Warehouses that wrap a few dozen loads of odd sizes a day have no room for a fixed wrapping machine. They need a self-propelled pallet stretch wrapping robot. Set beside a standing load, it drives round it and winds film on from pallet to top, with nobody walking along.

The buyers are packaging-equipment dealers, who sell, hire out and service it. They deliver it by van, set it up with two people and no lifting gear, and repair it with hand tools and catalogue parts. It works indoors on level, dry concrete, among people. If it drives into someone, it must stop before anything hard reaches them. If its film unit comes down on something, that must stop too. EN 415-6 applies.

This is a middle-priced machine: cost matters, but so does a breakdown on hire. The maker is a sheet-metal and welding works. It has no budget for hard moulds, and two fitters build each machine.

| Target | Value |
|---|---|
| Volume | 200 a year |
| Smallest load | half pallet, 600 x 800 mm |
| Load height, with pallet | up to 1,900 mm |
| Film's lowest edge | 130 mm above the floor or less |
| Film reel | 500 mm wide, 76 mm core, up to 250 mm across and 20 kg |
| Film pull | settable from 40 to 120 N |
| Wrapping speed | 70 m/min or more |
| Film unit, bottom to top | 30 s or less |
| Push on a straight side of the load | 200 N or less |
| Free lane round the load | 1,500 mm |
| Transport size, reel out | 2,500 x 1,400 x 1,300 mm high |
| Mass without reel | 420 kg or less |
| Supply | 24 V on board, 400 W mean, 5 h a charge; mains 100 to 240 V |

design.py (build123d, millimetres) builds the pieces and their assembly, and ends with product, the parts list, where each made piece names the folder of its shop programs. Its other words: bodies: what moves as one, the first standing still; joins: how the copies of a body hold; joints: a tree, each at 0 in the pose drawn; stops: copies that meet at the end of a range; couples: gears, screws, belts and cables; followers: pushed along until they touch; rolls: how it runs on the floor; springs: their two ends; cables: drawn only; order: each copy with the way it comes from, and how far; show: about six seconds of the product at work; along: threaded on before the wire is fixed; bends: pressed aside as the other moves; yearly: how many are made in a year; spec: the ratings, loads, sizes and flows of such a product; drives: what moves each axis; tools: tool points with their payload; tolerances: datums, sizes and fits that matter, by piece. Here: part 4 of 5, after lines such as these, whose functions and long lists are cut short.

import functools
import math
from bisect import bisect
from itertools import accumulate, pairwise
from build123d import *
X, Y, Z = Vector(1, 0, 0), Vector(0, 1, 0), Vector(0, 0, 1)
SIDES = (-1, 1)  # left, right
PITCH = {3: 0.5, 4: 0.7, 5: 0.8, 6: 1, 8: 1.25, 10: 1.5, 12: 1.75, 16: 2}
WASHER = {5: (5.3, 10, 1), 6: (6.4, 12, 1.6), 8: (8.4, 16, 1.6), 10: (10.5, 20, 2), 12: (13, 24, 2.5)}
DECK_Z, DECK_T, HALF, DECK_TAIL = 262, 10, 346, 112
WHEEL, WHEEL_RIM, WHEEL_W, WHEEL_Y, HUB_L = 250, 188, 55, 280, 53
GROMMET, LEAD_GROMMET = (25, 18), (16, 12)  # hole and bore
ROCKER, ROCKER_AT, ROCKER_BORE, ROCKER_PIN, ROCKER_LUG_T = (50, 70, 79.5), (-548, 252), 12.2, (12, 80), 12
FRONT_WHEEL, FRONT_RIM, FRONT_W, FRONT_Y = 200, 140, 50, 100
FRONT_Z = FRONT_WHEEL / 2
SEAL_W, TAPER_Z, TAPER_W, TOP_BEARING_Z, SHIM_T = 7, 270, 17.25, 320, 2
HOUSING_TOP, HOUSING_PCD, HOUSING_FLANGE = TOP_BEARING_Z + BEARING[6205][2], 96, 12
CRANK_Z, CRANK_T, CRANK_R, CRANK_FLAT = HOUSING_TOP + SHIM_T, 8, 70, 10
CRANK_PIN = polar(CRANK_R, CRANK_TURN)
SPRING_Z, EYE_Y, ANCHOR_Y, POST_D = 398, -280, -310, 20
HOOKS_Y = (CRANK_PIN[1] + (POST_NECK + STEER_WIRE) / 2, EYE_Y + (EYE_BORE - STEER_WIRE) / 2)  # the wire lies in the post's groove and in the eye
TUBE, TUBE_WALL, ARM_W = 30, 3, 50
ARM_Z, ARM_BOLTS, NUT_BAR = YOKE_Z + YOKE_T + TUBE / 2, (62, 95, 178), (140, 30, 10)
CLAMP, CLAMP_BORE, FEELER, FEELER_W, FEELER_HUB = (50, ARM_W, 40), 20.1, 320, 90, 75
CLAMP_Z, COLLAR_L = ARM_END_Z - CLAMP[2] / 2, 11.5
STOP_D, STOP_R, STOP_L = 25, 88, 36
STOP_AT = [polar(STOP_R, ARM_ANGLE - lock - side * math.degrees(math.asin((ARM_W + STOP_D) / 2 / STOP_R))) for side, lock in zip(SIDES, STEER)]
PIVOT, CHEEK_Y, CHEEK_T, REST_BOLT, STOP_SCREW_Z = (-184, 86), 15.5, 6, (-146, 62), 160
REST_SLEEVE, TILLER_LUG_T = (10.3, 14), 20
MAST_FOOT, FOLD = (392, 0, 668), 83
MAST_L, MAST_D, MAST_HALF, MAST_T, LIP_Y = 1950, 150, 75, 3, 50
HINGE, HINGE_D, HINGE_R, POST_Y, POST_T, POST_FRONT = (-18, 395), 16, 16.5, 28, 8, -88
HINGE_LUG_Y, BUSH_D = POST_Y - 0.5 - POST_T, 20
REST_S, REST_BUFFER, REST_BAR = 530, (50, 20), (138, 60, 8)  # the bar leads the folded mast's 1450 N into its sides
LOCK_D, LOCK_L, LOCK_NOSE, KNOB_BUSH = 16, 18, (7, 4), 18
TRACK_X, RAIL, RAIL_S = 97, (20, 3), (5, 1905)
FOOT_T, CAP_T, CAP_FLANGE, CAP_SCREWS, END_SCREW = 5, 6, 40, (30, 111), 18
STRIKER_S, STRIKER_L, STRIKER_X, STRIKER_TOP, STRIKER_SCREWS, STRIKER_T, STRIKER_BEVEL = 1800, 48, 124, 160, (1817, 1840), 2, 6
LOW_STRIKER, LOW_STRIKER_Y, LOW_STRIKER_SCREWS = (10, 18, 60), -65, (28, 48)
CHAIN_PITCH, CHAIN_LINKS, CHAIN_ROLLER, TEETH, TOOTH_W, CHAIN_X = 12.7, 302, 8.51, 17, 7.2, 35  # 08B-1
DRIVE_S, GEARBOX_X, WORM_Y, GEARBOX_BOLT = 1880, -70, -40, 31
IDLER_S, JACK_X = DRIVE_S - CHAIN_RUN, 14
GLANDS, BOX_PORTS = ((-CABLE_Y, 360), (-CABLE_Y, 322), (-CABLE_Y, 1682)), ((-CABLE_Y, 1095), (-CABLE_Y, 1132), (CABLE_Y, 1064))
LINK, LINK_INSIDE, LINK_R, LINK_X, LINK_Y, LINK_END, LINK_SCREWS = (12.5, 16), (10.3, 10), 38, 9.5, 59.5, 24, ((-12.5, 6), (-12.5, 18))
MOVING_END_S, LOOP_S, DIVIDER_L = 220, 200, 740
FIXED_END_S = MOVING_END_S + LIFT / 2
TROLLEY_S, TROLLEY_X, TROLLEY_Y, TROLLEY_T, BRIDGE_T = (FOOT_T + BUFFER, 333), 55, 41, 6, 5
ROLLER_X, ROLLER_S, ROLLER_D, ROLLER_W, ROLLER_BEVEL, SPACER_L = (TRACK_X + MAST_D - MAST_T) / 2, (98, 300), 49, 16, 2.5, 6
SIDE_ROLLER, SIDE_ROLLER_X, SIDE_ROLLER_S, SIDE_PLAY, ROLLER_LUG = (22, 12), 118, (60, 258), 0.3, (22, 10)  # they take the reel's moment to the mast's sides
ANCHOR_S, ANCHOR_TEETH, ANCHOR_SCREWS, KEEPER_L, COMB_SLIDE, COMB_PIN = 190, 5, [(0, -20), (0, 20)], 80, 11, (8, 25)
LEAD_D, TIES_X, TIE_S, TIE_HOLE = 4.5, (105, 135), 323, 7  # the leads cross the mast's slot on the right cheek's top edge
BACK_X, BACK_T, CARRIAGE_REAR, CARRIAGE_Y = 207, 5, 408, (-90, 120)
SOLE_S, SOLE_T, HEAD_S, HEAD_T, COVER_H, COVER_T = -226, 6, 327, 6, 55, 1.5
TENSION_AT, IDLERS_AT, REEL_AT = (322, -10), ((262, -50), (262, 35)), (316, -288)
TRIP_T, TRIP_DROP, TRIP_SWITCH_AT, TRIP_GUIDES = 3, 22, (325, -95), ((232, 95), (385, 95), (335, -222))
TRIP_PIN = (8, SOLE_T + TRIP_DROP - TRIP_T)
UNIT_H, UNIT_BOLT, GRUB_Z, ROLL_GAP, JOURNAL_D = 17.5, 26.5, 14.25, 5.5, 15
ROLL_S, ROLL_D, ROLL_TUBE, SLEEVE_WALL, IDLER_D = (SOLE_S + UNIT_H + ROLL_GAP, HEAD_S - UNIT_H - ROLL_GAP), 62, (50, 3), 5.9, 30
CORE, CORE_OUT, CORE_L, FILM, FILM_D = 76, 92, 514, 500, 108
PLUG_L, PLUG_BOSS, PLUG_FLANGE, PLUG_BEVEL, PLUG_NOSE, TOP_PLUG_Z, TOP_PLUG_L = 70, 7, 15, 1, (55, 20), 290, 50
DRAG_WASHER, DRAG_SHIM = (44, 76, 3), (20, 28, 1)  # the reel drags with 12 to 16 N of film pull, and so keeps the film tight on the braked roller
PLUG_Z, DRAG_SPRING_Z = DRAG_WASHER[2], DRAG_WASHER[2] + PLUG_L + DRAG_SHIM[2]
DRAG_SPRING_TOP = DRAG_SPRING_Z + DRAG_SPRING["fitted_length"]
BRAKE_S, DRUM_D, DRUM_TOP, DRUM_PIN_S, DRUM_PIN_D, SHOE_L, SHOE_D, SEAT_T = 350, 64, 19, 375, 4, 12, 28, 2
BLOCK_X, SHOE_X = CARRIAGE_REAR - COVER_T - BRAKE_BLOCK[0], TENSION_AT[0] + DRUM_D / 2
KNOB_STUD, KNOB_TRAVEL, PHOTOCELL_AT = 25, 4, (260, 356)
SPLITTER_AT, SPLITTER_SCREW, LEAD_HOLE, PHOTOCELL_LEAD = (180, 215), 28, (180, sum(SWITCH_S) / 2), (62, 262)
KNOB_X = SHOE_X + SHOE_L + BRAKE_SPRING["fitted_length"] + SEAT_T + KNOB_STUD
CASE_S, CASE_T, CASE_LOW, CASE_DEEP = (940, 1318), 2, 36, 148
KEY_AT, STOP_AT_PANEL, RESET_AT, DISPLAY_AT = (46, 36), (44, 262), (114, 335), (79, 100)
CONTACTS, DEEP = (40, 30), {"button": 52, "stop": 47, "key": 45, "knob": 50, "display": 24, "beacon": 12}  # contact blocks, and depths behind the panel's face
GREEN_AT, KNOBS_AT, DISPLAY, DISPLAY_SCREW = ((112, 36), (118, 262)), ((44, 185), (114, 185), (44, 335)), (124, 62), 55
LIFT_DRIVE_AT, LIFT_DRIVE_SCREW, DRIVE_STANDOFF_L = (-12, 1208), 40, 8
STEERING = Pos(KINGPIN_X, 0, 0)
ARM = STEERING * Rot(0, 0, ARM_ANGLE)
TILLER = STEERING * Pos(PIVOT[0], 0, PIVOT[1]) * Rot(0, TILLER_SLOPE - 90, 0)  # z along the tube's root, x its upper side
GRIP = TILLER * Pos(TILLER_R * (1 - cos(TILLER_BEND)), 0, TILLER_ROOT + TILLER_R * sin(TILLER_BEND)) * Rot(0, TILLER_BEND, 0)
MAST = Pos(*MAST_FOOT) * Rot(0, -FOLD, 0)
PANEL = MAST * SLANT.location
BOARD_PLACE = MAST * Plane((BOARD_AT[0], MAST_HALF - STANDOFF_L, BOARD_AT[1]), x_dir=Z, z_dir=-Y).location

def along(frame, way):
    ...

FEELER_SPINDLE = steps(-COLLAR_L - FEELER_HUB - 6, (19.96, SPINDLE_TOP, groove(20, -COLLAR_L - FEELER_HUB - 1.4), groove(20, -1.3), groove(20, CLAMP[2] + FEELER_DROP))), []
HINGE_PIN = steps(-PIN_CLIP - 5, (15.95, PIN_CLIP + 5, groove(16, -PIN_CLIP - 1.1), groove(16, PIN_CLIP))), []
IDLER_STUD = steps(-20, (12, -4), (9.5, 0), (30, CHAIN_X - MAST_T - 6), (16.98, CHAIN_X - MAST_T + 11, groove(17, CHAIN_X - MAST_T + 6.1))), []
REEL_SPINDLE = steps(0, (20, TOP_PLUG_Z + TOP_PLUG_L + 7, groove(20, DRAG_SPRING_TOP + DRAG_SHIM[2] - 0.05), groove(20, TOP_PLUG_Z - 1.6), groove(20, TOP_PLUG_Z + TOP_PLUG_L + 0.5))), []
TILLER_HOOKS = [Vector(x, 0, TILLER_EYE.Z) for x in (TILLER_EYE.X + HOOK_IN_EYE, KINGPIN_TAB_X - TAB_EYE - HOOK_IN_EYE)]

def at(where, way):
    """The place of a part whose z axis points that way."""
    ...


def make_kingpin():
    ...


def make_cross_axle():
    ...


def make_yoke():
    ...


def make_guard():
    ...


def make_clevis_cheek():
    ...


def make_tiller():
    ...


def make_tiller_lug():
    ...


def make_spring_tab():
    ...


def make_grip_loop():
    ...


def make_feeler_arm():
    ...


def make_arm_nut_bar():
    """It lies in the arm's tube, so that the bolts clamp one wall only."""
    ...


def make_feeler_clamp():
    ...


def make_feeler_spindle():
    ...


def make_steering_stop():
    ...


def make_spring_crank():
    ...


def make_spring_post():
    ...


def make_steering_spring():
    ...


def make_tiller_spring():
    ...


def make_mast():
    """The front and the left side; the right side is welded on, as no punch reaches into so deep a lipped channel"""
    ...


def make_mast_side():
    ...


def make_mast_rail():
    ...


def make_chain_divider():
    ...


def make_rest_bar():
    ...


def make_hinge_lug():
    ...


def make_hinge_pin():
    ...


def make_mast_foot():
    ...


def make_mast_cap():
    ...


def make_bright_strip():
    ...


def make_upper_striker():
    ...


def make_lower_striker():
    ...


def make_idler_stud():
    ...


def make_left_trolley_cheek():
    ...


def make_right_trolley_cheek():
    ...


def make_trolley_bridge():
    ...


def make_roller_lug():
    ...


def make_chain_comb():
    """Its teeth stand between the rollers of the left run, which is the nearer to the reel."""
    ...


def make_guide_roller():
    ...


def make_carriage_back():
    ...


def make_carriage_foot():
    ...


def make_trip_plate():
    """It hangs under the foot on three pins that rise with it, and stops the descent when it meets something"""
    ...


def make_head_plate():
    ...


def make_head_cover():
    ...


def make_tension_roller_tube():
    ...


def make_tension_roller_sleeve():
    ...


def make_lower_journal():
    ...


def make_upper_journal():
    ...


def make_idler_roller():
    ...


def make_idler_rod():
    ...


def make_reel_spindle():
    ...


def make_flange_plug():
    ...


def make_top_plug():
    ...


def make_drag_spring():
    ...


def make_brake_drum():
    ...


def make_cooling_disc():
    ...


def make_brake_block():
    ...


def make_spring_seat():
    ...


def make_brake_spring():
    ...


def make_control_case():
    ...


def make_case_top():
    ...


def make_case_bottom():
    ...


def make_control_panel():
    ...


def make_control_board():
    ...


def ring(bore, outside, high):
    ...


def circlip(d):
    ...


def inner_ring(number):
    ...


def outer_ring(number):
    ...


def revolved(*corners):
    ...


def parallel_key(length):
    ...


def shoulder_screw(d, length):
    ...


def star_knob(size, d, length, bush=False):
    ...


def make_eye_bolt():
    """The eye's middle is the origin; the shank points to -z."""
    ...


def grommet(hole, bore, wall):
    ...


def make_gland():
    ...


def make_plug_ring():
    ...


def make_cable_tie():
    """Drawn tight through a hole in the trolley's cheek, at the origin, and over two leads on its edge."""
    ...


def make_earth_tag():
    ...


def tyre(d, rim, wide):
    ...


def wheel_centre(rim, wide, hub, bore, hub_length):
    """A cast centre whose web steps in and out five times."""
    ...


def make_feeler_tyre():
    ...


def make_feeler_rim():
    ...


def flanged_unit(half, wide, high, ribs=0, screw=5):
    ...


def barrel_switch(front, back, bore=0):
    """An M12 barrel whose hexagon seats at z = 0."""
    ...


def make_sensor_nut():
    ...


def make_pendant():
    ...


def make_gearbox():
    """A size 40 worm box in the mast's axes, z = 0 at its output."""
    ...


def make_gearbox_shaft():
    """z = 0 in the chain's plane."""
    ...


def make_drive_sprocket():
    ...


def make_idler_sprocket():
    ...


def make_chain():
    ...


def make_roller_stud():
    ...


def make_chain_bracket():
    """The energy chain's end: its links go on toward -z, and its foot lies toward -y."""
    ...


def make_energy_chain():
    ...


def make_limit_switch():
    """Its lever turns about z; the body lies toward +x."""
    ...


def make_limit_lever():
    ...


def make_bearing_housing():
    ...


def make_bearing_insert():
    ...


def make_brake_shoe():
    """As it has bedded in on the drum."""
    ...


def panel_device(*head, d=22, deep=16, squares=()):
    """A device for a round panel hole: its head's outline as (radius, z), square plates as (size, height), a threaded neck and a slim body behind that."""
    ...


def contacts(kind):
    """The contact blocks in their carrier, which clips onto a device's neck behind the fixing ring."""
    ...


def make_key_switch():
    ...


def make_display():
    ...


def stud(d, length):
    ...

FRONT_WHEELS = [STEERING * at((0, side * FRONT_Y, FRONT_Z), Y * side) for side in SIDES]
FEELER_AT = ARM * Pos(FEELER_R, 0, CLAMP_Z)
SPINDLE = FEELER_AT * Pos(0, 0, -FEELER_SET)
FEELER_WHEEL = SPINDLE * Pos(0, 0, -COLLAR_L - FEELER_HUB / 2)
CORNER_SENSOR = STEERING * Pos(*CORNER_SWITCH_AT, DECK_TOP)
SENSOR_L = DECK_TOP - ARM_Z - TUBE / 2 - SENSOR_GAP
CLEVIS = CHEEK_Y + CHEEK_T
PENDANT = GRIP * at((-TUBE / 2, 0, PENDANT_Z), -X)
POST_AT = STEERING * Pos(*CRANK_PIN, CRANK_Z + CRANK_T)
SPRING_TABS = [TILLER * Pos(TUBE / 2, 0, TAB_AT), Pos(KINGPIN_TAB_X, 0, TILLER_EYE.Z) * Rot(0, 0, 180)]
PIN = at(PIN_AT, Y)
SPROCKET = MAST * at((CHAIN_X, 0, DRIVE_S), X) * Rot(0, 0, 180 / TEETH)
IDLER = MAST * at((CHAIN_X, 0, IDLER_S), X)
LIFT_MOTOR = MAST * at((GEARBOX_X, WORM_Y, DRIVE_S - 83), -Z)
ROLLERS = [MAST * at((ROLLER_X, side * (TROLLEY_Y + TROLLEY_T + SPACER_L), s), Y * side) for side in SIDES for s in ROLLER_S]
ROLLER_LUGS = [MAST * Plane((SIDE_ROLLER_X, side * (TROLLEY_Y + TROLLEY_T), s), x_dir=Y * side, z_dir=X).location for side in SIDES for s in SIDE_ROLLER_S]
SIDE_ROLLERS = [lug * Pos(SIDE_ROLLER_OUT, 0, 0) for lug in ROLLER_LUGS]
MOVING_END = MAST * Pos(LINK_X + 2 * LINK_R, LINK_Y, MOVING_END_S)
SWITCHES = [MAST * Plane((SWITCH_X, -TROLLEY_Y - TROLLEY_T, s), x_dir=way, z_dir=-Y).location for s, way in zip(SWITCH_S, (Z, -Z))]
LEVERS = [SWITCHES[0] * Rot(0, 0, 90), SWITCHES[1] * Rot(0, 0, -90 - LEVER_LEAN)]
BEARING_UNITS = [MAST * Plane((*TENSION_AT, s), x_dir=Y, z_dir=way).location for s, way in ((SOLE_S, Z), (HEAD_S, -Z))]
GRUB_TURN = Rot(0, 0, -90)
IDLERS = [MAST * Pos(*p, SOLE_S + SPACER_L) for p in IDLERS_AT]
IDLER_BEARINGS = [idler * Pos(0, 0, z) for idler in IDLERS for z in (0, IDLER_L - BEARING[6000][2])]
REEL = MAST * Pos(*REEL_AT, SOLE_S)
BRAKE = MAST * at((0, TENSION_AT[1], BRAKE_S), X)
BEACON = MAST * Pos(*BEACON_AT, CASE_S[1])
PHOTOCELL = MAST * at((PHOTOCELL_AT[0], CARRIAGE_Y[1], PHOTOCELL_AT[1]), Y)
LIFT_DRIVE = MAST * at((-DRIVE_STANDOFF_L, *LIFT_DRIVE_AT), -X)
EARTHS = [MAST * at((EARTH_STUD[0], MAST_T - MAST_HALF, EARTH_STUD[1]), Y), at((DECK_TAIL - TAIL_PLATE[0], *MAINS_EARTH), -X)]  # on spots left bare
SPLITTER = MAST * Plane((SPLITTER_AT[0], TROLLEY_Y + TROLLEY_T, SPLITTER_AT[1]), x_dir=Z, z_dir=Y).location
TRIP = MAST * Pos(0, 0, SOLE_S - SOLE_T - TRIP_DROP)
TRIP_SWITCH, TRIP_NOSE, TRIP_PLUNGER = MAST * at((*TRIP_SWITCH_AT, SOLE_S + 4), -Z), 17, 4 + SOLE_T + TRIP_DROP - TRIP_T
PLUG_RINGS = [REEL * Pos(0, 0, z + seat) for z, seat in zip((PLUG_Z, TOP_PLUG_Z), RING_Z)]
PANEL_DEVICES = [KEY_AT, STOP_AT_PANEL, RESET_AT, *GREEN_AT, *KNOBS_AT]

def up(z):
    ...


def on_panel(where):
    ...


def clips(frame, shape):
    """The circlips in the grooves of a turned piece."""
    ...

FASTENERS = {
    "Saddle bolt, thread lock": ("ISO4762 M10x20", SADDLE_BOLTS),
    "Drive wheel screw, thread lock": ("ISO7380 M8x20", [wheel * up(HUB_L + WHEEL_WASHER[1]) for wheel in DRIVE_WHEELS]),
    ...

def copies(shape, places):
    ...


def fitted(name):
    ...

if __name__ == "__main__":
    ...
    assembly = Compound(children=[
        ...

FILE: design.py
        STEERING * up(TOP_BEARING_Z) * inner_ring(6205),  # Kingpin bearing inner ring-1
        STEERING * up(HOUSING_TOP) * ring(25.1, 33, SHIM_T),  # Kingpin shim-1
        STEERING * make_kingpin(),  # Kingpin-1
        STEERING * at((0, 0, FRONT_Z), Y) * make_cross_axle(),  # Cross axle-1
        STEERING * make_yoke(),  # Yoke-1
        STEERING * make_guard(),  # Guard-1
        *copies(make_clevis_cheek(), [STEERING * Pos(0, side * (CHEEK_Y + CHEEK_T / 2), 0) for side in SIDES]),  # Clevis cheek
        *copies(wheel_centre(FRONT_RIM, FRONT_W, 56, 30.1, FRONT_W - 2), FRONT_WHEELS),  # Front wheel centre
        *copies(tyre(FRONT_WHEEL, FRONT_RIM, FRONT_W), FRONT_WHEELS),  # Front tyre
        *copies(ring(20, 30, FRONT_W), FRONT_WHEELS),  # Front wheel bearings
        *copies(ring(8.4, 24, 2), [wheel * up(FRONT_W) for wheel in FRONT_WHEELS]),  # Front wheel washer
        *copies(make_steering_stop(), [STEERING * Pos(*p, DECK_Z - STOP_L) for p in STOP_AT]),  # Steering stop
        CORNER_SENSOR * barrel_switch(30, SENSOR_L),  # Corner sensor-1
        CORNER_SENSOR * at((0, 0, -DECK_T), -Z) * make_sensor_nut(),  # Corner sensor nut-1
        STEERING * up(CRANK_Z) * make_spring_crank(),  # Spring crank-1
        POST_AT * make_spring_post(),  # Spring post-1
        STEERING * at((CRANK_PIN[0], HOOKS_Y[0], SPRING_Z), -Y) * make_steering_spring(),  # Steering spring-1
        STEERING * at((CRANK_PIN[0], EYE_Y, SPRING_Z), Y) * Rot(0, 0, 90) * make_eye_bolt(),  # Eye bolt-1

        TILLER * make_tiller(),  # Tiller-1
        STEERING * make_tiller_lug(),  # Tiller lug-1
        *copies(make_spring_tab(), SPRING_TABS),  # Spring tab
        at(TILLER_HOOKS[0], X) * make_tiller_spring(),  # Tiller spring-1
        GRIP * make_grip_loop(),  # Grip loop-1
        PENDANT * make_pendant(),  # Travel buttons-1
        STEERING * at((PIVOT[0], -CLEVIS - WASHER[12][2], PIVOT[1]), -Y) * shoulder_screw(12, 45),  # Tiller pivot-1
        STEERING * at((REST_BOLT[0], -CHEEK_Y, REST_BOLT[1]), Y) * ring(*REST_SLEEVE, 2 * CHEEK_Y),  # Rest sleeve-1

        ARM * make_feeler_arm(),  # Feeler arm-1
        ARM * up(ARM_Z - TUBE / 2 + TUBE_WALL) * make_arm_nut_bar(),  # Arm nut bar-1
        FEELER_AT * make_feeler_clamp(),  # Feeler clamp-1
        SPINDLE * make_feeler_spindle(),  # Feeler spindle-1
        *copies(circlip(20), clips(SPINDLE, FEELER_SPINDLE)),  # Feeler circlip
        SPINDLE * up(-COLLAR_L) * ring(20.3, 30, 10),  # Spindle spacer-1
        FEELER_WHEEL * up(-FEELER_HUB / 2) * ring(20, 30.1, FEELER_HUB),  # Feeler wheel bearings-1
        FEELER_WHEEL * make_feeler_rim(),  # Feeler rim-1
        FEELER_WHEEL * make_feeler_tyre(),  # Feeler tyre-1

        MAST * make_mast(),  # Mast-1
        MAST * make_mast_side(),  # Mast side-1
        *copies(make_mast_rail(), [MAST * Plane((TRACK_X, side * (MAST_HALF - MAST_T), sum(RAIL_S) / 2), x_dir=-X, z_dir=Z * side).location for side in SIDES]),  # Mast rail
        MAST * at((MAST_T, LINK_Y - LINK[1] / 2 - 1.5, (MOVING_END_S + FIXED_END_S) / 2), -Z) * make_chain_divider(),  # Chain divider-1
        MAST * up(REST_S) * make_rest_bar(),  # Rest bar-1
        *copies(make_hinge_lug(), [MAST * Pos(0, side * (HINGE_LUG_Y + POST_T / 2), HINGE[1]) for side in SIDES]),  # Hinge lug
        *copies(ring(HINGE_D + 0.03, BUSH_D + 0.04, POST_T), [PIN * up(z) for z in (-HINGE_LUG_Y - POST_T, HINGE_LUG_Y)]),  # Hinge bush
        PIN * make_hinge_pin(),  # Hinge pin-1
        *copies(circlip(16), clips(PIN, HINGE_PIN)),  # Hinge circlip
        MAST * make_mast_foot(),  # Mast foot-1
        MAST * up(MAST_L) * make_mast_cap(),  # Mast cap-1
        MAST * up(FOOT_T + 1) * make_bright_strip(),  # Bright strip-1
        MAST * up(STRIKER_S) * make_upper_striker(),  # Upper striker-1
        MAST * Pos(MAST_D, LOW_STRIKER_Y, 0) * make_lower_striker(),  # Lower striker-1
        *copies(make_gland(), [MAST * at((0, *p), -X) for p in GLANDS]),  # Cable gland
        *copies(make_earth_tag(), EARTHS),  # Bonding tag

        MAST * up(DRIVE_S) * make_gearbox(),  # Lift gearbox-1
        LIFT_MOTOR * revolved((0, 0), (44, 0), (44, 96), (0, 96)),  # Lift motor-1
        LIFT_MOTOR * up(96) * revolved((0, 0), (43, 0), (43, 38, 4), (0, 38)),  # Lift motor encoder cap-1
        SPROCKET * make_gearbox_shaft(),  # Gearbox shaft-1
        SPROCKET * Plane((5.5, 0, -9), x_dir=Z, z_dir=X).location * parallel_key(20),  # Sprocket key-1
        SPROCKET * make_drive_sprocket(),  # Drive sprocket-1
        MAST * at((MAST_T, 0, IDLER_S), X) * make_idler_stud(),  # Idler stud-1
        IDLER * up(-6) * ring(17, 24, 12),  # Idler sprocket bearing-1
        IDLER * make_idler_sprocket(),  # Idler sprocket-1
        *copies(circlip(17), clips(IDLER * up(MAST_T - CHAIN_X), IDLER_STUD)),  # Idler circlip
        MAST * Pos(CHAIN_X, 0, IDLER_S) * make_chain(),  # Lift chain-1
        MAST * make_energy_chain(),  # Energy chain-1

        MAST * make_left_trolley_cheek(),  # Left trolley cheek-1
        MAST * make_right_trolley_cheek(),  # Right trolley cheek-1
        MAST * make_trolley_bridge(),  # Trolley bridge-1
        MAST * Pos(CHAIN_X, 0, ANCHOR_S) * make_chain_comb(),  # Chain comb-1
        *copies(ring(8.4, 14, TROLLEY_X - CHAIN_X - TROLLEY_T / 2), [MAST * at((TROLLEY_X, y, ANCHOR_S + s), -X) for y, s in ANCHOR_SCREWS]),  # Comb spacer
        MAST * at((CHAIN_X + TROLLEY_T / 2 + COMB_PIN[1], 0, ANCHOR_S), X) * shoulder_screw(*COMB_PIN),  # Comb pin-1
        *copies(make_roller_lug(), ROLLER_LUGS),  # Roller lug
        *copies(make_roller_stud(), SIDE_ROLLERS),  # Side roller stud
        *copies(ring(12.1, *SIDE_ROLLER), [roller * up(0.5) for roller in SIDE_ROLLERS]),  # Side roller
        MOVING_END * make_chain_bracket(),  # Energy chain bracket-1
        *copies(make_cable_tie(), [MAST * Pos(x, TROLLEY_Y + TROLLEY_T / 2, TIE_S) for x in TIES_X]),  # Cable tie
        *copies(make_guide_roller(), ROLLERS),  # Guide roller
        *copies(outer_ring(6200), ROLLERS),  # Roller bearing outer ring
        *copies(inner_ring(6200), ROLLERS),  # Roller bearing inner ring
        *copies(ring(10.3, 14, SPACER_L), [roller * up(-SPACER_L) for roller in ROLLERS + IDLERS]),  # Bearing spacer
        *copies(make_limit_switch(), SWITCHES),  # Limit switch
        *copies(make_limit_lever(), LEVERS),  # Limit switch lever
        *copies(grommet(*LEAD_GROMMET, TROLLEY_T), [MAST * at((LEAD_HOLE[0], side * TROLLEY_Y, LEAD_HOLE[1]), Y * side) for side in SIDES] + [MAST * Pos(PHOTOCELL_AT[0], PHOTOCELL_LEAD[0], HEAD_S)]),  # Lead grommet
        SPLITTER * flanged_unit(SPLITTER_SCREW, 30, 24, screw=4),  # Sensor splitter-1

        MAST * make_carriage_back(),  # Carriage back-1
        MAST * make_carriage_foot(),  # Carriage foot-1
        MAST * make_head_plate(),  # Head plate-1
        MAST * at((BACK_X, *PHOTOCELL_LEAD), X) * grommet(*LEAD_GROMMET, BACK_T),  # Carriage grommet-1
        TRIP * make_trip_plate(),  # Trip plate-1
        *copies(shoulder_screw(*TRIP_PIN), [MAST * Pos(*p, SOLE_S) for p in TRIP_GUIDES]),  # Trip plate guide
        TRIP_SWITCH * barrel_switch(TRIP_NOSE, 25, 7.1),  # Trip switch-1
        TRIP_SWITCH * up(TRIP_PLUNGER) * stud(7, 24),  # Trip switch plunger-1
        MAST * make_head_cover(),  # Head cover-1
        *copies(make_bearing_housing(), BEARING_UNITS),  # Flange bearing housing
        *copies(make_bearing_insert(), [unit * GRUB_TURN * up(0.5) for unit in BEARING_UNITS]),  # Flange bearing inner ring
        MAST * Pos(*TENSION_AT, ROLL_S[0]) * make_tension_roller_tube(),  # Tension roller tube-1
        MAST * Pos(*TENSION_AT, ROLL_S[0]) * make_tension_roller_sleeve(),  # Tension roller sleeve-1
        MAST * at((*TENSION_AT, ROLL_S[0]), -Z) * make_lower_journal(),  # Lower journal-1
        MAST * Pos(*TENSION_AT, ROLL_S[1]) * make_upper_journal(),  # Upper journal-1
        MAST * Pos(*TENSION_AT, BRAKE_S) * make_brake_drum(),  # Brake drum-1
        MAST * at((TENSION_AT[0], TENSION_AT[1] + 14, DRUM_PIN_S), Y) * stud(DRUM_PIN_D, 28),  # Drum pin-1
        MAST * Pos(*TENSION_AT, BRAKE_S + DRUM_TOP) * make_cooling_disc(),  # Cooling disc-1
        MAST * Pos(BLOCK_X, TENSION_AT[1], BRAKE_S) * make_brake_block(),  # Brake block-1
        BRAKE * up(SHOE_X) * make_brake_shoe(),  # Brake shoe-1
        BRAKE * up(SHOE_X + SHOE_L) * make_brake_spring(),  # Brake spring-1
        BRAKE * up(KNOB_X - KNOB_STUD - SEAT_T) * make_spring_seat(),  # Spring seat-1
        BRAKE * up(CARRIAGE_REAR) * ring(8.4, 20, KNOB_X - CARRIAGE_REAR - KNOB_TRAVEL),  # Knob collar-1
        BRAKE * up(KNOB_X) * star_knob(40, 8, KNOB_STUD),  # Tension knob-1
        *copies(make_idler_roller(), IDLERS),  # Idler roller
        *copies(make_idler_rod(), IDLERS),  # Idler rod
        *copies(outer_ring(6000), IDLER_BEARINGS),  # Idler bearing outer ring
        *copies(inner_ring(6000), IDLER_BEARINGS),  # Idler bearing inner ring
        REEL * make_reel_spindle(),  # Reel spindle-1
        REEL * ring(*DRAG_WASHER),  # Friction washer-1
        *copies(ring(DRAG_SHIM[0] + 0.1, *DRAG_SHIM[1:]), [REEL * up(z) for z in (DRAG_SPRING_Z - DRAG_SHIM[2], DRAG_SPRING_TOP)]),  # Drag shim
        REEL * up(DRAG_SPRING_Z) * make_drag_spring(),  # Drag spring-1
        *copies(circlip(20), clips(REEL, REEL_SPINDLE)),  # Reel circlip
        REEL * up(PLUG_Z) * make_flange_plug(),  # Flange plug-1
        REEL * up(TOP_PLUG_Z) * make_top_plug(),  # Top plug-1
        *copies(make_plug_ring(), PLUG_RINGS),  # Plug ring
        REEL * up(PLUG_Z + PLUG_FLANGE) * ring(CORE, CORE_OUT, CORE_L),  # Reel core-1
        REEL * up(PLUG_Z + PLUG_FLANGE + (CORE_L - FILM) / 2) * ring(CORE_OUT, FILM_D, FILM),  # Stretch film-1
        PHOTOCELL * panel_device((12, 0), (12, 4), (9, 4), (9, 14, 1), d=18, deep=38),  # Photocell-1
        PHOTOCELL * up(-COVER_T - 4) * ring(18, 26, 4),  # Photocell nut-1

        MAST * make_control_case(),  # Control case-1
        MAST * make_case_top(),  # Case top-1
        MAST * make_case_bottom(),  # Case bottom-1
        *copies(grommet(*GROMMET, MAST_T + CASE_T), [MAST * at((MAST_T, *port), -X) for port in BOX_PORTS]),  # Case grommet
        PANEL * make_control_panel(),  # Control panel-1
        BOARD_PLACE * make_control_board(),  # Control board-1
        LIFT_DRIVE * flanged_unit(LIFT_DRIVE_SCREW, 70, 24, screw=4),  # Lift drive-1
        on_panel(KEY_AT) * make_key_switch(),  # Key switch-1
        on_panel(KEY_AT) * contacts("key"),  # Key switch contacts-1
        on_panel(STOP_AT_PANEL) * panel_device((15, 0), (15, 11, 1), (9, 11), (9, 20), squares=[(46, 2)]),  # Emergency stop body-1
        on_panel(STOP_AT_PANEL) * contacts("stop"),  # Emergency stop contacts-1
        on_panel(STOP_AT_PANEL) * revolved((0, 20), (20, 20, 1.5), (20, 39, 9), (0, 39)),  # Emergency stop head-1
        on_panel(RESET_AT) * panel_device((15, 0), (15, 10, 1.5), (12, 10), (12, 14, 2)),  # Reset button-1
        on_panel(RESET_AT) * contacts("button"),  # Reset button contacts-1
        on_panel(GREEN_AT[0]) * panel_device((12, 0), (12, 10), squares=[(30, 10), (24, 12)]),  # Square button-1
        on_panel(GREEN_AT[0]) * contacts("button"),  # Square button contacts-1
        on_panel(GREEN_AT[1]) * panel_device((15, 0), (15, 10, 1.5), (12, 10), (12, 12, 1)),  # Green button-1
        on_panel(GREEN_AT[1]) * contacts("button"),  # Green button contacts-1
        *copies(panel_device((14, 0), (14, 3), (8, 3), (7, 19, 1.5), deep=DEEP["knob"]), map(on_panel, KNOBS_AT)),  # Setting knob
        on_panel(DISPLAY_AT) * make_display(),  # Display-1
        BEACON * panel_device((28, 0), (28, 24, 1), deep=DEEP["beacon"]),  # Beacon-1
        BEACON * revolved((0, 24), (26, 24), (25, 50, 7), (0, 50)),  # Beacon lens-1
        *copies(ring(22, 29, 6), [place * up(-CASE_T - 6) for place in [*map(on_panel, PANEL_DEVICES), BEACON]]),  # Fixing ring

        *fitted("Saddle bolt, thread lock"),  # Saddle bolt, thread lock
        *fitted("Drive wheel screw, thread lock"),  # Drive wheel screw, thread lock
        *fitted("Inlet screw"),  # Inlet screw
        *fitted("Skirt screw"),  # Skirt screw
        *fitted("Shell screw"),  # Shell screw
        *fitted("Hood bracket screw"),  # Hood bracket screw
        *fitted("Unit screw"),  # Unit screw
        *fitted("Tie rod"),  # Tie rod
        *fitted("Tie rod foot nut"),  # Tie rod foot nut
        *fitted("Tie rod nut"),  # Tie rod nut
        *fitted("Bumper washer"),  # Bumper washer
        *fitted("Bumper bolt"),  # Bumper bolt
        *fitted("Bumper nut"),  # Bumper nut
        *fitted("Rocker stop screw"),  # Rocker stop screw
        *fitted("Spring seat screw"),  # Spring seat screw
        *fitted("Rubbing strip screw"),  # Rubbing strip screw
        *fitted("Bumper box screw"),  # Bumper box screw
        *fitted("Housing screw"),  # Housing screw
        *fitted("Stop screw"),  # Stop screw
        *fitted("Kingpin nut"),  # Kingpin nut
        *fitted("Spring post screw"),  # Spring post screw
        *fitted("Eye bolt nut"),  # Eye bolt nut
        *fitted("Front wheel screw, thread lock"),  # Front wheel screw, thread lock
        *fitted("Arm bolt"),  # Arm bolt
        *fitted("Feeler clamp screw"),  # Feeler clamp screw
        *fitted("Tiller pivot washer"),  # Tiller pivot washer
        *fitted("Tiller pivot nut"),  # Tiller pivot nut
        *fitted("Tiller rest bolt"),  # Tiller rest bolt
        *fitted("Tiller rest nut"),  # Tiller rest nut
        *fitted("Tiller stop screw"),  # Tiller stop screw
        *fitted("Tiller stop nut"),  # Tiller stop nut
        *fitted("Tiller stop inner nut"),  # Tiller stop inner nut
        *fitted("Pendant screw"),  # Pendant screw
        *fitted("Cap washer"),  # Cap washer
        *fitted("Cap screw"),  # Cap screw
        *fitted("Strip screw"),  # Strip screw
        *fitted("Striker washer"),  # Striker washer
        *fitted("Upper striker screw"),  # Upper striker screw
        *fitted("Lower striker screw"),  # Lower striker screw
        *fitted("Bonding screw"),  # Bonding screw
        *fitted("Bonding nut"),  # Bonding nut
        *fitted("Gland nut"),  # Gland nut
        *fitted("Gearbox screw, thread lock"),  # Gearbox screw, thread lock
        *fitted("Sprocket set screw"),  # Sprocket set screw
        *fitted("Idler washer"),  # Idler washer
        *fitted("Idler nut"),  # Idler nut
        *fitted("Jack screw"),  # Jack screw
        *fitted("Roller screw, thread lock"),  # Roller screw, thread lock
        *fitted("Roller nut"),  # Roller nut
        *fitted("Comb screw, thread lock"),  # Comb screw, thread lock
        *fitted("Comb washer"),  # Comb washer
        *fitted("Moving end screw"),  # Moving end screw
        *fitted("Fixed end screw"),  # Fixed end screw
        *fitted("Fixed end nut"),  # Fixed end nut
        *fitted("Trip plate nut"),  # Trip plate nut
        *fitted("Cooling disc screw"),  # Cooling disc screw
        *fitted("Switch screw"),  # Switch screw
        *fitted("Splitter screw"),  # Splitter screw
        *fitted("Carriage screw, thread lock"),  # Carriage screw, thread lock
        *fitted("Head plate screw"),  # Head plate screw
        *fitted("Bearing screw"),  # Bearing screw
        *fitted("Bearing grub screw"),  # Bearing grub screw
        *fitted("Idler rod screw"),  # Idler rod screw
        *fitted("Spindle bolt, thread lock"),  # Spindle bolt, thread lock
        *fitted("Brake block screw"),  # Brake block screw
        *fitted("Head cover screw"),  # Head cover screw
        *fitted("Case screw"),  # Case screw
        *fitted("Board standoff"),  # Board standoff
        *fitted("Board screw"),  # Board screw
        *fitted("Lift drive standoff"),  # Lift drive standoff
        *fitted("Lift drive screw"),  # Lift drive screw
        *fitted("Panel nut"),  # Panel nut
        *fitted("Panel screw"),  # Panel screw
        *fitted("Display screw"),  # Display screw
        *fitted("Display nut"),  # Display nut
    ])


def every(*names):
    """All copies of these fasteners."""
    return [f"{name}-{k + 1}" for name in names for k in range(len(FASTENERS[name][1]))]


def some(name, *numbers):
    return [f"{name}-{k}" for k in numbers]


def put(names, way=Z, travel=60, frame=Pos()):
    return [{"put": [names] if isinstance(names, str) else names, "from": along(frame, way), "travel": travel}]


def path(names, frame, *moves):
    return [{"put": [names] if isinstance(names, str) else names, "path": [along(frame, move) for move in moves]}]


def each(names, way=Z, travel=60, frame=Pos()):
    return [step for name in names for step in put(name, way, travel, frame)]


def pair(name, travel=60, frame=Pos(), first=1):
    """The left and the right copy, each from its side."""
    return [step for k, side in enumerate(SIDES) for step in put(f"{name}-{first + k}", Y * side, travel, frame)]


def fit(name, *numbers):
    """Fasteners, each along its own axis."""
    size, places = FASTENERS[name]
    length = size.removesuffix("x1.5").partition("x")[2]
    return [step for k in numbers or range(1, len(places) + 1) for step in put(f"{name}-{k}", Z, int(length or 20) + 3, places[k - 1])]


def group(name, steps, way=Z, travel=60, frame=Pos()):
    return [{"group": name, "steps": steps}, *put(f"@{name}", way, travel, frame)]


def first(*names):
    return [{"put": list(names)}]


def joined(how, piece, *others):
    return [[other, piece, how] for other in others]


def hinge(name, on, frame, **more):
    return {"name": name, "type": "hinge", "on": on, "moves": name, "at": frame.position, "axis": along(frame, Z), **more}


def slide(name, on, frame, travel, **more):
    return {**hinge(name, on, frame, **more), "type": "slide", "range": travel}


def screw_joint(name, on, frame, d, travel, **more):
    """A hand screw that goes in along its place's -z."""
    return {**hinge(name, on, frame * Rot(180, 0, 0), **more), "type": "screw", "pitch": PITCH[d], "range": [t / PITCH[d] * 360 for t in travel]}


def thread(male, d, start, end, pitch=None):
    return {"male": male, "d": d, "pitch": pitch or PITCH[d], "from": list(start), "to": list(end)}


def rod(d, start, end, pitch=None):
    return [thread(True, d, (0, 0, start), (0, 0, end), pitch)]


def made(finish, material, *names):
    return {name: {"folder": name.lower().replace(" ", "_"), "material": material, "finish": finish} for name in names}


def bought(name, finish, material, grams, **more):
    return {"bought": name, "finish": finish, "material": material, "grams": grams, **more}


GREY, BLACK, RED, ZINC = "#45484f paint", "#1c1c1e paint", "#c42a36 paint", "zinc steel"
S235, S355, DC01, FREE_CUTTING, STAINLESS, ACETAL, ALUMINIUM = "mild steel S235", "structural steel S355", "steel DC01", "free-cutting steel 11SMnPb30", "stainless steel 304", "acetal (POM)", "aluminium 6061-T6"
AXLE = "differential drive axle, output 37 N m, gearbox 25:1, motor 24 V 500 W 2900 rpm, suppressed, spring brake 10 N m with a latching hand release and its switch"
GEARMOTOR = "worm gear motor, size 40 gearbox 100:1, DC motor 24 V 120 W 1800 rpm with Hall encoder, suppressed, self-locking"
DRIVE_WHEEL, IDLE_WHEEL = "drive wheel 250 x 55, rubber on aluminium, bore 20 with keyway, 300 kg", "wheel 200 x 50, rubber on aluminium, two ball bearings 6204, 250 kg"
AIR_WHEEL, IDLER_SPROCKET = "pneumatic wheel 320 x 90, two ball bearings, bore 20", "idler sprocket 08B-1, 17 teeth, with sealed ball bearing, bore 17"
TAPER, FLANGE_UNIT = "greased tapered roller bearing 30206 J2", "self-aligning flange bearing unit KFL002, shaft 15, with grub screws"
PLUNGER_SWITCH, LEVER_SWITCH = "M12 plunger limit switch, 2 NC, positive opening, 24 V 3 A, 10 mm overtravel, spring return", "roller lever limit switch, 1 NC, 24 V 5 A, spring return"
TRIP_UNIT = "M12 plunger limit switch, short nose, side lead, 2 NC, positive opening, 24 V 3 A, 10 mm overtravel, spring return"
STOP_BUTTON, FILM_REEL = "LAY37 emergency stop, 22 mm, with yellow ground, 2 NC", "stretch film reel, 500 mm, 23 um, on a 76 mm core"
FLASHER, NECK = "flashing LED beacon with sounder 24 V 2 W, 22 mm neck", rod(22, 0, -16, 1.5)
KEY_SWITCH, RESET_BUTTON = "LAY37 key switch, 22 mm, off and on, 10 A", "LAY37 raised push button, 22 mm, 2 NO"
GREEN_BUTTON, SQUARE_BUTTON = "LAY37 flush push button, 22 mm, 1 NO", "square flush push button, 22 mm, 1 NO"
SWITCHED = ("Key switch", "Emergency stop", "Reset button", "Square button", "Green button")
CONTACT_BLOCKS = [f"{name} contacts-1" for name in SWITCHED]
TRACK_ROLLER = "stud track roller 22 x 12, M6, polyamide tyre on a sealed ball bearing, 500 N"

PIECES = {
    **made(GREY, S235, "Deck", "Tub", "Side frame", "Rocker lug", "Tail plate", "Axle bracket", "Outrigger", "Feeler shelf", "Shell lug", "Battery rail", "Spring anchor", "Post plate", "Post web", "Rest shelf",
           "Lock cheek", "Left bumper box", "Right bumper box", "Mast", "Mast side", "Mast rail", "Chain divider", "Rest bar", "Hinge lug", "Mast foot", "Mast cap"),
    **made(GREY, DC01, "Skirt", "Control case", "Case top", "Case bottom"),
    **made("#2a2a5c paint", DC01, "Control panel"),
    **made("#33353a paint", S235, "Yoke", "Guard", "Clevis cheek", "Feeler arm", "Arm nut bar", "Feeler clamp", "Spring tab"),
    **made("#33353a paint", S355, "Kingpin", "Cross axle"),
    **made("#484e5c paint", S235, "Tiller", "Tiller lug", "Grip loop"),
    **made(BLACK, S235, "Left trolley cheek", "Right trolley cheek", "Trolley bridge", "Roller lug"),
    **made(RED, S235, "Carriage back", "Carriage foot", "Head plate"),
    **made(RED, DC01, "Head cover"),
    **made(RED, "aluminium 5052-H32", "Trip plate"),
    **made("aluminium", "aluminium 5052-H32", "Cooling disc"),
    **made(ZINC, S235, "Battery clamp", "Hood bracket", "Wheel washer", "Spring crank", "Lower striker", "Tension roller tube", "Lower journal", "Upper journal"),
    **made(ZINC, "steel C45", "Kingpin housing", "Hinge pin", "Idler stud", "Feeler spindle", "Reel spindle", "Chain comb"),
    **made(ZINC, FREE_CUTTING, "Steering stop", "Spring post", "Idler rod", "Spring seat", "Lock spindle"),
    **made("stainless steel", STAINLESS, "Upper striker"),
    **made("blackened steel", "steel C45", "Brake drum"),
    **made("chrome", STAINLESS, "Bright strip"),
    **made("polished aluminium", ALUMINIUM, "Idler roller"),
    **made("aluminium", ALUMINIUM, "Brake block"),
    **made("white plastic", ACETAL, "Guide roller", "Bumper rocker"),
    **made("#c42a36 plastic", ACETAL, "Flange plug", "Top plug"),
    **made("#c81e2c plastic", "ABS", "Shell"),
    **made("#b4b4b2 plastic", "ABS", "Hood"),
    **made("#b4b4b2 paint", "PA12", "Finger cup"),
    **made("black plastic", "PP", "Bumper"),
    **made("#55585e plastic", "PP", "Rubbing strip"),
    **made("black rubber", "rubber EPDM", "Battery mat", "Tension roller sleeve"),
    **made("steel", "spring steel", "Bumper spring", "Steering spring", "Brake spring", "Drag spring"),
    **made("blackened steel", "spring steel", "Tiller spring"),
    **made("green plastic", "FR4", "Control board"),
    **made(GREY, S235, "Buffer lug"),
    **{name: {"bought": size, "finish": ZINC} for name, (size, _) in FASTENERS.items()},
    **{f"{name} bearing {which} ring": {"bought": f"BEARING {number}"} for name, number in (("Kingpin", 6205), ("Roller", 6200), ("Idler", 6000)) for which in ("inner", "outer")},
    **{name: bought(f"retaining ring DIN 471 for a {d} mm shaft", "blackened spring steel", "spring steel", round(d * d / 320, 1), flexible=True) for name, d in (("Feeler circlip", 20), ("Reel circlip", 20), ("Hinge circlip", 16), ("Idler circlip", 17))},
    "Drive axle case": bought(AXLE, "aluminium", "aluminium and steel", 12500),
    "Traction motor": bought(AXLE, "steel", "steel", 6200),
    "Traction brake": bought(AXLE, "black paint", "steel", 1600),
    "Brake release lever": bought(AXLE, RED, "steel", 110),
    "Half shaft": bought(AXLE, "steel", "steel C45", 700, threads=[thread(False, 8, (0, 0, HUB_L - 1), (0, 0, HUB_L - 23))]),
    "Wheel key": bought("parallel key DIN6885 A 6 x 6 x 45, steel C45", "bright steel", "steel C45", 12),
    "Sprocket key": bought("parallel key DIN6885 A 6 x 6 x 20, steel C45", "bright steel", "steel C45", 5),
    "Drive wheel centre": bought(DRIVE_WHEEL, "#c4c6c8 paint", "aluminium", 1700),
    "Drive tyre": bought(DRIVE_WHEEL, "black rubber", "rubber", 1350),
    "Front wheel centre": bought(IDLE_WHEEL, "aluminium", "aluminium", 900),
    "Front tyre": bought(IDLE_WHEEL, "black rubber", "rubber", 900),
    "Front wheel bearings": bought(IDLE_WHEEL, "steel", "bearing steel", 150),
    "Front wheel washer": bought("large washer ISO 7093 M8", ZINC, "steel", 6),
    "Feeler rim": bought(AIR_WHEEL, "#a01838 paint", "mild steel S235", 850),
    "Feeler tyre": bought(AIR_WHEEL, "black rubber", "rubber", 1500),
    "Feeler wheel bearings": bought(AIR_WHEEL, "steel", "bearing steel", 240),
    "Battery": bought("sealed lead-acid battery 12 V 110 Ah, 407 x 174 x 216", "black plastic", "lead in ABS", 43000),
    "Terminal boot": bought("insulating boot for an 18 mm battery post", "black rubber", "rubber EPDM", 8),

    "Battery isolator": bought("battery isolator switch 24 V 100 A, with a removable key", "#c42a36 plastic", "pa6", 160),
    "Safety relay": bought("safety relay 24 V, two channels, monitored reset, feedback loop, 3 NO 6 A, with screw lugs", "#e0c428 plastic", "pa6", 210),
    "Charger": bought("on-board battery charger 100-240 V to 24 V 12 A, isolated, fused, earthed case, with a drive inhibit contact", "aluminium", "aluminium", 1900),
    "Mains inlet": bought("IEC appliance inlet C14, 10 A, with fuse, screwed, 6.3 mm tabs", "black plastic", "pa6", 18),
    "Inlet boot": bought("insulating boot for a fused C14 inlet", "black rubber", "rubber EPDM", 10),
    "Large cable clip": bought("self-adhesive cable clip 19 x 19, for 10 mm", "black plastic", "pa6", 1.5),
    "Small cable clip": bought("self-adhesive cable clip 19 x 19, for 4 to 7 mm", "black plastic", "pa6", 1.2),
    "Traction drive": bought("four-quadrant DC motor controller 24 V 70 A, soft start, enable input, with a fused 15 A outlet", "black paint", "aluminium", 900),
    "Main contactor": bought("DC contactor 24 V 80 A, with a mirror contact", "black plastic", "pa6", 400),
    "Main fuse": bought("fuse holder with a 50 A strip fuse and a 15 A blade fuse", "black plastic", "pa6", 90),
    "Junction box": bought("terminal box with 30 terminals and a 2 A control fuse, 24 V", "grey plastic", "ABS V0", 160),
    "Sensor splitter": bought("passive sensor splitter box, 4 ports, 24 V", "black plastic", "pa6", 35),
    "Lift drive": bought("reversing DC motor controller 24 V 15 A, with a limit switch input for each way", "black paint", "aluminium", 180),
    "Lock knob": bought("star knob 50, M10 threaded bush, DIN 6336", "black plastic", "steel and pa6", 42, threads=[thread(False, 10, (0, 0, 0), (0, 0, KNOB_BUSH))]),  # fitted with strong thread lock
    "Tension knob": bought("star knob 40, M8x25 stud, DIN 6336", "black plastic", "steel and pa6", 31, threads=rod(8, 0, -KNOB_STUD)),
    "Knob collar": bought("nylon spacer 8.4 x 20 x 4, self-adhesive", "#c42a36 plastic", "pa6", 1),
    "Hood wing screw": bought("wing screw M5x20 with plastic grip", "black plastic", "steel and pa6", 12, threads=rod(5, 0, -20)),
    "Shell washer": bought("rubber washer 5.3 x 10 x 2.5, self-adhesive", "grey rubber", "rubber EPDM", 0.2),
    "Hood washer": bought("rubber washer 5.3 x 16 x 5, self-adhesive", "black rubber", "rubber EPDM", 1),
    "Rubber buffer": bought("rubber buffer 40 x 40, 70 Shore A, one M8 steel stud", "black rubber", "rubber NR", 80, threads=rod(8, 0, -10)),
    "Rest buffer": bought("polyurethane buffer 50 x 20, 90 Shore A, one M8 stud", "black rubber", "TPU on steel", 75, threads=rod(8, 0, -10)),
    "Brake shoe": bought("round brake pad 28 x 15, moulded friction lining for 300 C", "brown plastic", "friction lining", 16),
    "Friction washer": bought("friction washer 44 x 76 x 3, moulded lining", "brown plastic", "friction lining", 17),
    "Drag shim": bought("shim ring 20 x 28 x 1, steel, DIN 988", "steel", "steel", 2.4),
    "Energy chain": bought("energy chain 16 x 12.5, R38, 0.94 m, with its fixed end", "black plastic", "pa6", 110),
    "Energy chain bracket": bought("moving end bracket for an energy chain 16 x 12.5", "black plastic", "pa6", 5),
    "Cable tie": bought("cable tie 3.6 x 140", "black plastic", "pa6", 0.4, flexible=True),
    "Side roller": bought(TRACK_ROLLER, "white plastic", "pa6 and steel", 8),
    "Side roller stud": bought(TRACK_ROLLER, "steel", "steel", 13, threads=rod(6, 0, -ROLLER_LUG[1])),
    "Deck grommet": bought("rubber grommet 25 x 18 x 10", "black rubber", "rubber EPDM", 5),
    "Case grommet": bought("rubber grommet 25 x 18 x 5", "black rubber", "rubber EPDM", 3),
    "Lead grommet": bought("rubber grommet 16 x 12 x 6", "black rubber", "rubber EPDM", 2),
    "Carriage grommet": bought("rubber grommet 16 x 12 x 5", "black rubber", "rubber EPDM", 2),
    "Cable gland": {"bought": "GLAND M16", "finish": "black plastic"},
    "Bonding tag": bought("ring cable lug M6, 1.5 mm2", "tin", "copper", 2),
    "Rocker pivot": bought("shoulder screw ISO 7379 12 x 80, M10", "blackened steel", "steel 12.9", 95, threads=rod(10, -ROCKER_PIN[1], -ROCKER_PIN[1] - 16)),
    "Tiller pivot": bought("shoulder screw ISO 7379 12 x 45, M10", ZINC, "steel 12.9", 65, threads=rod(10, -45, -61)),
    **{name: bought("shoulder screw ISO 7379 8 x 25, M6", "blackened steel", "steel 12.9", 17, threads=rod(6, -long, -long - 11)) for name, (_, long) in (("Trip plate guide", TRIP_PIN), ("Comb pin", COMB_PIN))},
    "Trip switch": bought(TRIP_UNIT, "nickel", "brass", 38, threads=rod(12, 4, TRIP_NOSE, 1)),
    "Trip switch plunger": bought(TRIP_UNIT, "steel", "stainless steel", 7),
    "Bumper switch": bought(PLUNGER_SWITCH, "nickel", "brass", 40, threads=rod(12, 0, -25, 1)),
    "Bumper switch plunger": bought(PLUNGER_SWITCH, "steel", "stainless steel", 8),
    "Corner sensor": bought("inductive proximity sensor M12, 24 V, PNP, 4 mm", "nickel", "brass", 30, threads=rod(12, 0, -SENSOR_L, 1)),
    "Corner sensor nut": bought("lock nut M12 x 1", "nickel", "brass", 4, threads=[thread(False, 12, (0, 0, 0), (0, 0, 4), 1)]),
    "Kingpin seal": bought("shaft seal 40 x 62 x 7", "black rubber", "rubber NBR", 20),
    "Taper bearing outer ring": bought(TAPER, "ground steel", "bearing steel 100Cr6", 76),
    "Taper bearing inner ring": bought(TAPER, "ground steel", "bearing steel 100Cr6", 154),
    "Kingpin shim": bought("support washer 25 x 33 x 2", "steel", "spring steel", 6),
    "Eye bolt": bought("spring anchor eye bolt M10 x 45", ZINC, "steel", 50, threads=rod(10, -16, -58)),
    "Travel buttons": bought("two-button station, forward and reverse, 24 V, hold to run", "#33353a plastic", "pa6", 90),
    "Hinge bush": bought("sintered bronze bush 16 x 20 x 8", "bronze", "sintered bronze", 7),
    "Lift gearbox": bought(GEARMOTOR, "#c8cacc paint", "aluminium", 2300, threads=[thread(False, 8, (0, i * GEARBOX_BOLT, k * GEARBOX_BOLT), (-22, i * GEARBOX_BOLT, k * GEARBOX_BOLT)) for i in SIDES for k in SIDES]),
    "Lift motor": bought(GEARMOTOR, "#26262a paint", "steel", 2300),
    "Lift motor encoder cap": bought(GEARMOTOR, "#b8b8b4 paint", "aluminium", 350),
    "Gearbox shaft": bought(GEARMOTOR, "steel", "steel C45", 280),
    "Drive sprocket": bought("sprocket 08B-1, 17 teeth, bore 18, keyway 6", "steel", "steel C45", 380, threads=[thread(False, 6, (0, 23, -15), (0, 9, -15))]),
    "Idler sprocket": bought(IDLER_SPROCKET, "steel", "steel C45", 190),
    "Idler sprocket bearing": bought(IDLER_SPROCKET, "steel", "bearing steel", 21),
    "Lift chain": bought(f"roller chain 08B-1, simplex, {CHAIN_LINKS} pitches", "steel", "steel", 2650),
    "Comb spacer": bought("steel spacer sleeve 8.4 x 14 x 17", ZINC, "steel", 13),
    "Rest sleeve": bought("steel spacer sleeve 10.3 x 14 x 31", ZINC, "steel", 17),
    "Spindle spacer": bought("steel spacer sleeve 20.3 x 30 x 10", ZINC, "steel", 30),
    "Bearing spacer": bought("steel spacer sleeve 10.3 x 14 x 6", ZINC, "steel", 3),
    "Limit switch": bought(LEVER_SWITCH, "#8c8e90 plastic", "zinc", 110),
    "Limit switch lever": bought(LEVER_SWITCH, "#ece8dc plastic", "steel", 12),
    "Flange bearing housing": bought(FLANGE_UNIT, ZINC, "zinc", 70),
    "Flange bearing inner ring": bought(FLANGE_UNIT, "steel", "bearing steel", 25, threads=[thread(False, 4, (11, 0, GRUB_Z), (JOURNAL_D / 2, 0, GRUB_Z))]),
    "Drum pin": bought("spring pin ISO 8752 4 x 28", "blackened spring steel", "spring steel", 2),
    "Plug ring": {"bought": "ORING 70x3.5", "finish": "black rubber"},
    "Reel core": bought(FILM_REEL, "#14607a paint", "card", 800, prop=True),
    "Stretch film": bought(FILM_REEL, "#e6e2e0 plastic", "LDPE", 1650, prop=True),
    "Photocell": bought("diffuse photoelectric sensor M18, 24 V, PNP, range 1 m, adjustable", "black plastic", "pbt", 45, threads=rod(18, 0, -16, 1)),
    "Photocell nut": bought("lock nut M18 x 1", "black plastic", "pa6", 2, threads=[thread(False, 18, (0, 0, 0), (0, 0, 4), 1)]),
    "Key switch": bought(KEY_SWITCH, "black plastic", "zinc", 50, threads=NECK),
    "Emergency stop body": bought(STOP_BUTTON, "#e0c428 plastic", "pa6", 25, threads=NECK),
    "Emergency stop head": bought(STOP_BUTTON, "red plastic", "pa6", 14),
    "Reset button": bought(RESET_BUTTON, "#e8b030 plastic", "pa6", 15, threads=NECK),
    "Green button": bought(GREEN_BUTTON, "#18885a plastic", "pa6", 15, threads=NECK),
    "Square button": bought(SQUARE_BUTTON, "#18885a plastic", "pa6", 17, threads=NECK),
    **{f"{name} contacts": bought(unit, "grey plastic", "pa6", 22) for name, unit in zip(SWITCHED, (KEY_SWITCH, STOP_BUTTON, RESET_BUTTON, SQUARE_BUTTON, GREEN_BUTTON))},
    "Setting knob": bought("panel potentiometer 22 mm, 10 k, with knob", "aluminium", "pa6", 35, threads=NECK),
    "Display": bought("panel text display 5 V, I2C, 124 x 62", "#2c2c34 plastic", "ABS", 80),
    "Beacon": bought(FLASHER, "black plastic", "ABS", 50, threads=rod(22, 0, -DEEP["beacon"], 1.5)),
    "Beacon lens": bought(FLASHER, "#b81824 plastic", "PC", 20),
    "Fixing ring": bought("fixing ring M22 x 1.5", "grey plastic", "pa6", 4, threads=[thread(False, 22, (0, 0, 0), (0, 0, 6), 1.5)]),
}

BODIES = {
    "chassis": ["Deck-1"],
    **{f"{name} wheel": [f"{piece}-{k}" for piece in ("Half shaft", "Wheel key", "Drive wheel centre", "Drive tyre", "Wheel washer", "Drive wheel screw, thread lock")] for k, name in ((1, "left"), (2, "right"))},
    **{f"{name} front wheel": [f"Front wheel centre-{k}", f"Front tyre-{k}"] for k, name in ((1, "left"), (2, "right"))},
    **{f"{name} lock": [f"Lock spindle-{k}", f"Lock knob-{k}"] for k, name in ((1, "left"), (2, "right"))},
    **{f"{name} bumper switch": [f"Bumper switch plunger-{k}"] for k, name in ((1, "left"), (2, "right"))},
    **{f"{name} bumper": [f"Bumper rocker-{k}", *[f"Bumper {piece}-{n}" for piece in ("bolt", "washer", "nut") for n in (2 * k - 1, 2 * k)], *some("Bumper washer", 2 * k + 3, 2 * k + 4)]
       for k, name in ((1, "left"), (2, "right"))},
    "brake release": ["Brake release lever-1"],
    "steering": ["Kingpin-1", "Cross axle-1", "Yoke-1", "Guard-1", *some("Clevis cheek", 1, 2), "Taper bearing inner ring-1", "Kingpin bearing inner ring-1", "Kingpin shim-1", "Spring crank-1", "Spring post-1", "Spring tab-2", "Tiller spring-1",
                 *some("Front wheel bearings", 1, 2), *some("Front wheel washer", 1, 2), "Tiller pivot-1", "Rest sleeve-1", "Feeler arm-1", "Arm nut bar-1", "Feeler clamp-1",
                 *every("Kingpin nut", "Spring post screw", "Front wheel screw, thread lock", "Arm bolt", "Tiller pivot washer", "Tiller pivot nut", "Tiller rest bolt", "Tiller rest nut", "Tiller stop screw", "Tiller stop nut", "Tiller stop inner nut")],
    "tiller": ["Tiller-1", "Tiller lug-1", "Spring tab-1", "Grip loop-1", "Travel buttons-1", *every("Pendant screw")],
    "feeler clamp": every("Feeler clamp screw"),
    "feeler height": ["Feeler spindle-1", *some("Feeler circlip", 1, 2, 3), "Spindle spacer-1", "Feeler wheel bearings-1"],
    "feeler wheel": ["Feeler rim-1", "Feeler tyre-1"],
    "mast": ["Mast-1", "Mast side-1", *some("Mast rail", 1, 2), *some("Hinge lug", 1, 2), *some("Hinge bush", 1, 2), "Mast foot-1", "Mast cap-1", "Bright strip-1", "Upper striker-1", "Lower striker-1", *some("Rubber buffer", 1, 2),
             "Chain divider-1", "Rest bar-1", *every("Fixed end screw", "Fixed end nut"),
             "Energy chain-1",
             *some("Cable gland", 1, 2, 3), "Bonding tag-1", "Bonding screw-1", "Bonding nut-1", *some("Large cable clip", 2, 3), *some("Small cable clip", 2, 3, 4, 5),
             "Lift gearbox-1", "Lift motor-1", "Lift motor encoder cap-1", "Idler stud-1", "Idler sprocket bearing-1", "Idler circlip-1", "Lift chain-1",
             "Control case-1", "Case top-1", "Case bottom-1", *some("Case grommet", 1, 2, 3), "Control panel-1", "Control board-1", "Lift drive-1", "Key switch-1", "Emergency stop body-1", "Emergency stop head-1", "Reset button-1",
             "Square button-1", "Green button-1", *CONTACT_BLOCKS, *some("Setting knob", 1, 2, 3), "Display-1", "Beacon-1", "Beacon lens-1", *some("Fixing ring", *range(1, 10)),
             *every("Cap washer", "Cap screw", "Strip screw", "Striker washer", "Upper striker screw", "Lower striker screw", "Gland nut", "Gearbox screw, thread lock", "Idler washer", "Idler nut",
                    "Jack screw", "Case screw", "Board standoff", "Board screw", "Lift drive standoff", "Lift drive screw", "Panel nut", "Panel screw", "Display screw", "Display nut")],
    "drive sprocket": ["Gearbox shaft-1", "Sprocket key-1", "Drive sprocket-1", *every("Sprocket set screw")],
    "idler sprocket": ["Idler sprocket-1"],
    "lift": ["Left trolley cheek-1", "Right trolley cheek-1", "Trolley bridge-1", "Chain comb-1", *some("Comb spacer", 1, 2), *some("Roller bearing inner ring", 1, 2, 3, 4), *some("Bearing spacer", *range(1, 7)),
             "Comb pin-1", *some("Roller lug", 1, 2, 3, 4), *some("Side roller stud", 1, 2, 3, 4), "Energy chain bracket-1", *some("Cable tie", 1, 2),
             *some("Limit switch", 1, 2), *some("Lead grommet", 1, 2, 3), "Carriage grommet-1", *some("Small cable clip", 6, 7), "Trip switch-1",
             "Sensor splitter-1", "Carriage back-1", "Carriage foot-1", "Head plate-1", "Head cover-1", *some("Flange bearing housing", 1, 2), "Brake block-1", "Knob collar-1",
             *some("Idler rod", 1, 2), *some("Idler bearing inner ring", 1, 2, 3, 4), "Reel spindle-1", "Friction washer-1", "Drag spring-1", "Drag shim-2", *some("Reel circlip", 1, 2, 3), "Photocell-1", "Photocell nut-1",
             *every("Roller screw, thread lock", "Roller nut", "Comb screw, thread lock", "Comb washer", "Moving end screw", "Switch screw", "Splitter screw", "Carriage screw, thread lock", "Head plate screw", "Bearing screw", "Idler rod screw", "Spindle bolt, thread lock",
                    "Brake block screw", "Head cover screw")],
    **{f"guide roller {k}": [f"Guide roller-{k}", f"Roller bearing outer ring-{k}"] for k in (1, 2, 3, 4)},
    **{f"side roller {k}": [f"Side roller-{k}"] for k in (1, 2, 3, 4)},
    **{f"film idler {k}": [f"Idler roller-{k}", *some("Idler bearing outer ring", 2 * k - 1, 2 * k)] for k in (1, 2)},
    "lower limit": ["Limit switch lever-1"],
    "upper limit": ["Limit switch lever-2"],
    "trip plate": ["Trip plate-1", *some("Trip plate guide", 1, 2, 3), *every("Trip plate nut")],
    "trip switch": ["Trip switch plunger-1"],
    "brake shoe": ["Brake shoe-1"],
    "tension roller": ["Tension roller tube-1", "Tension roller sleeve-1", "Lower journal-1", "Upper journal-1", *some("Flange bearing inner ring", 1, 2), "Brake drum-1", "Drum pin-1", "Cooling disc-1",
                       *every("Bearing grub screw", "Cooling disc screw")],
    "film tension": ["Tension knob-1", "Spring seat-1"],
    # The core is pushed over the O-rings by hand and pulls off again; each plug turns on the spindle by itself, and only the core ties them
    "reel": ["Flange plug-1", "Drag shim-1", "Top plug-1", *some("Plug ring", 1, 2), "Reel core-1", "Stretch film-1"],
}

UPRIGHT = {"mast": FOLD}
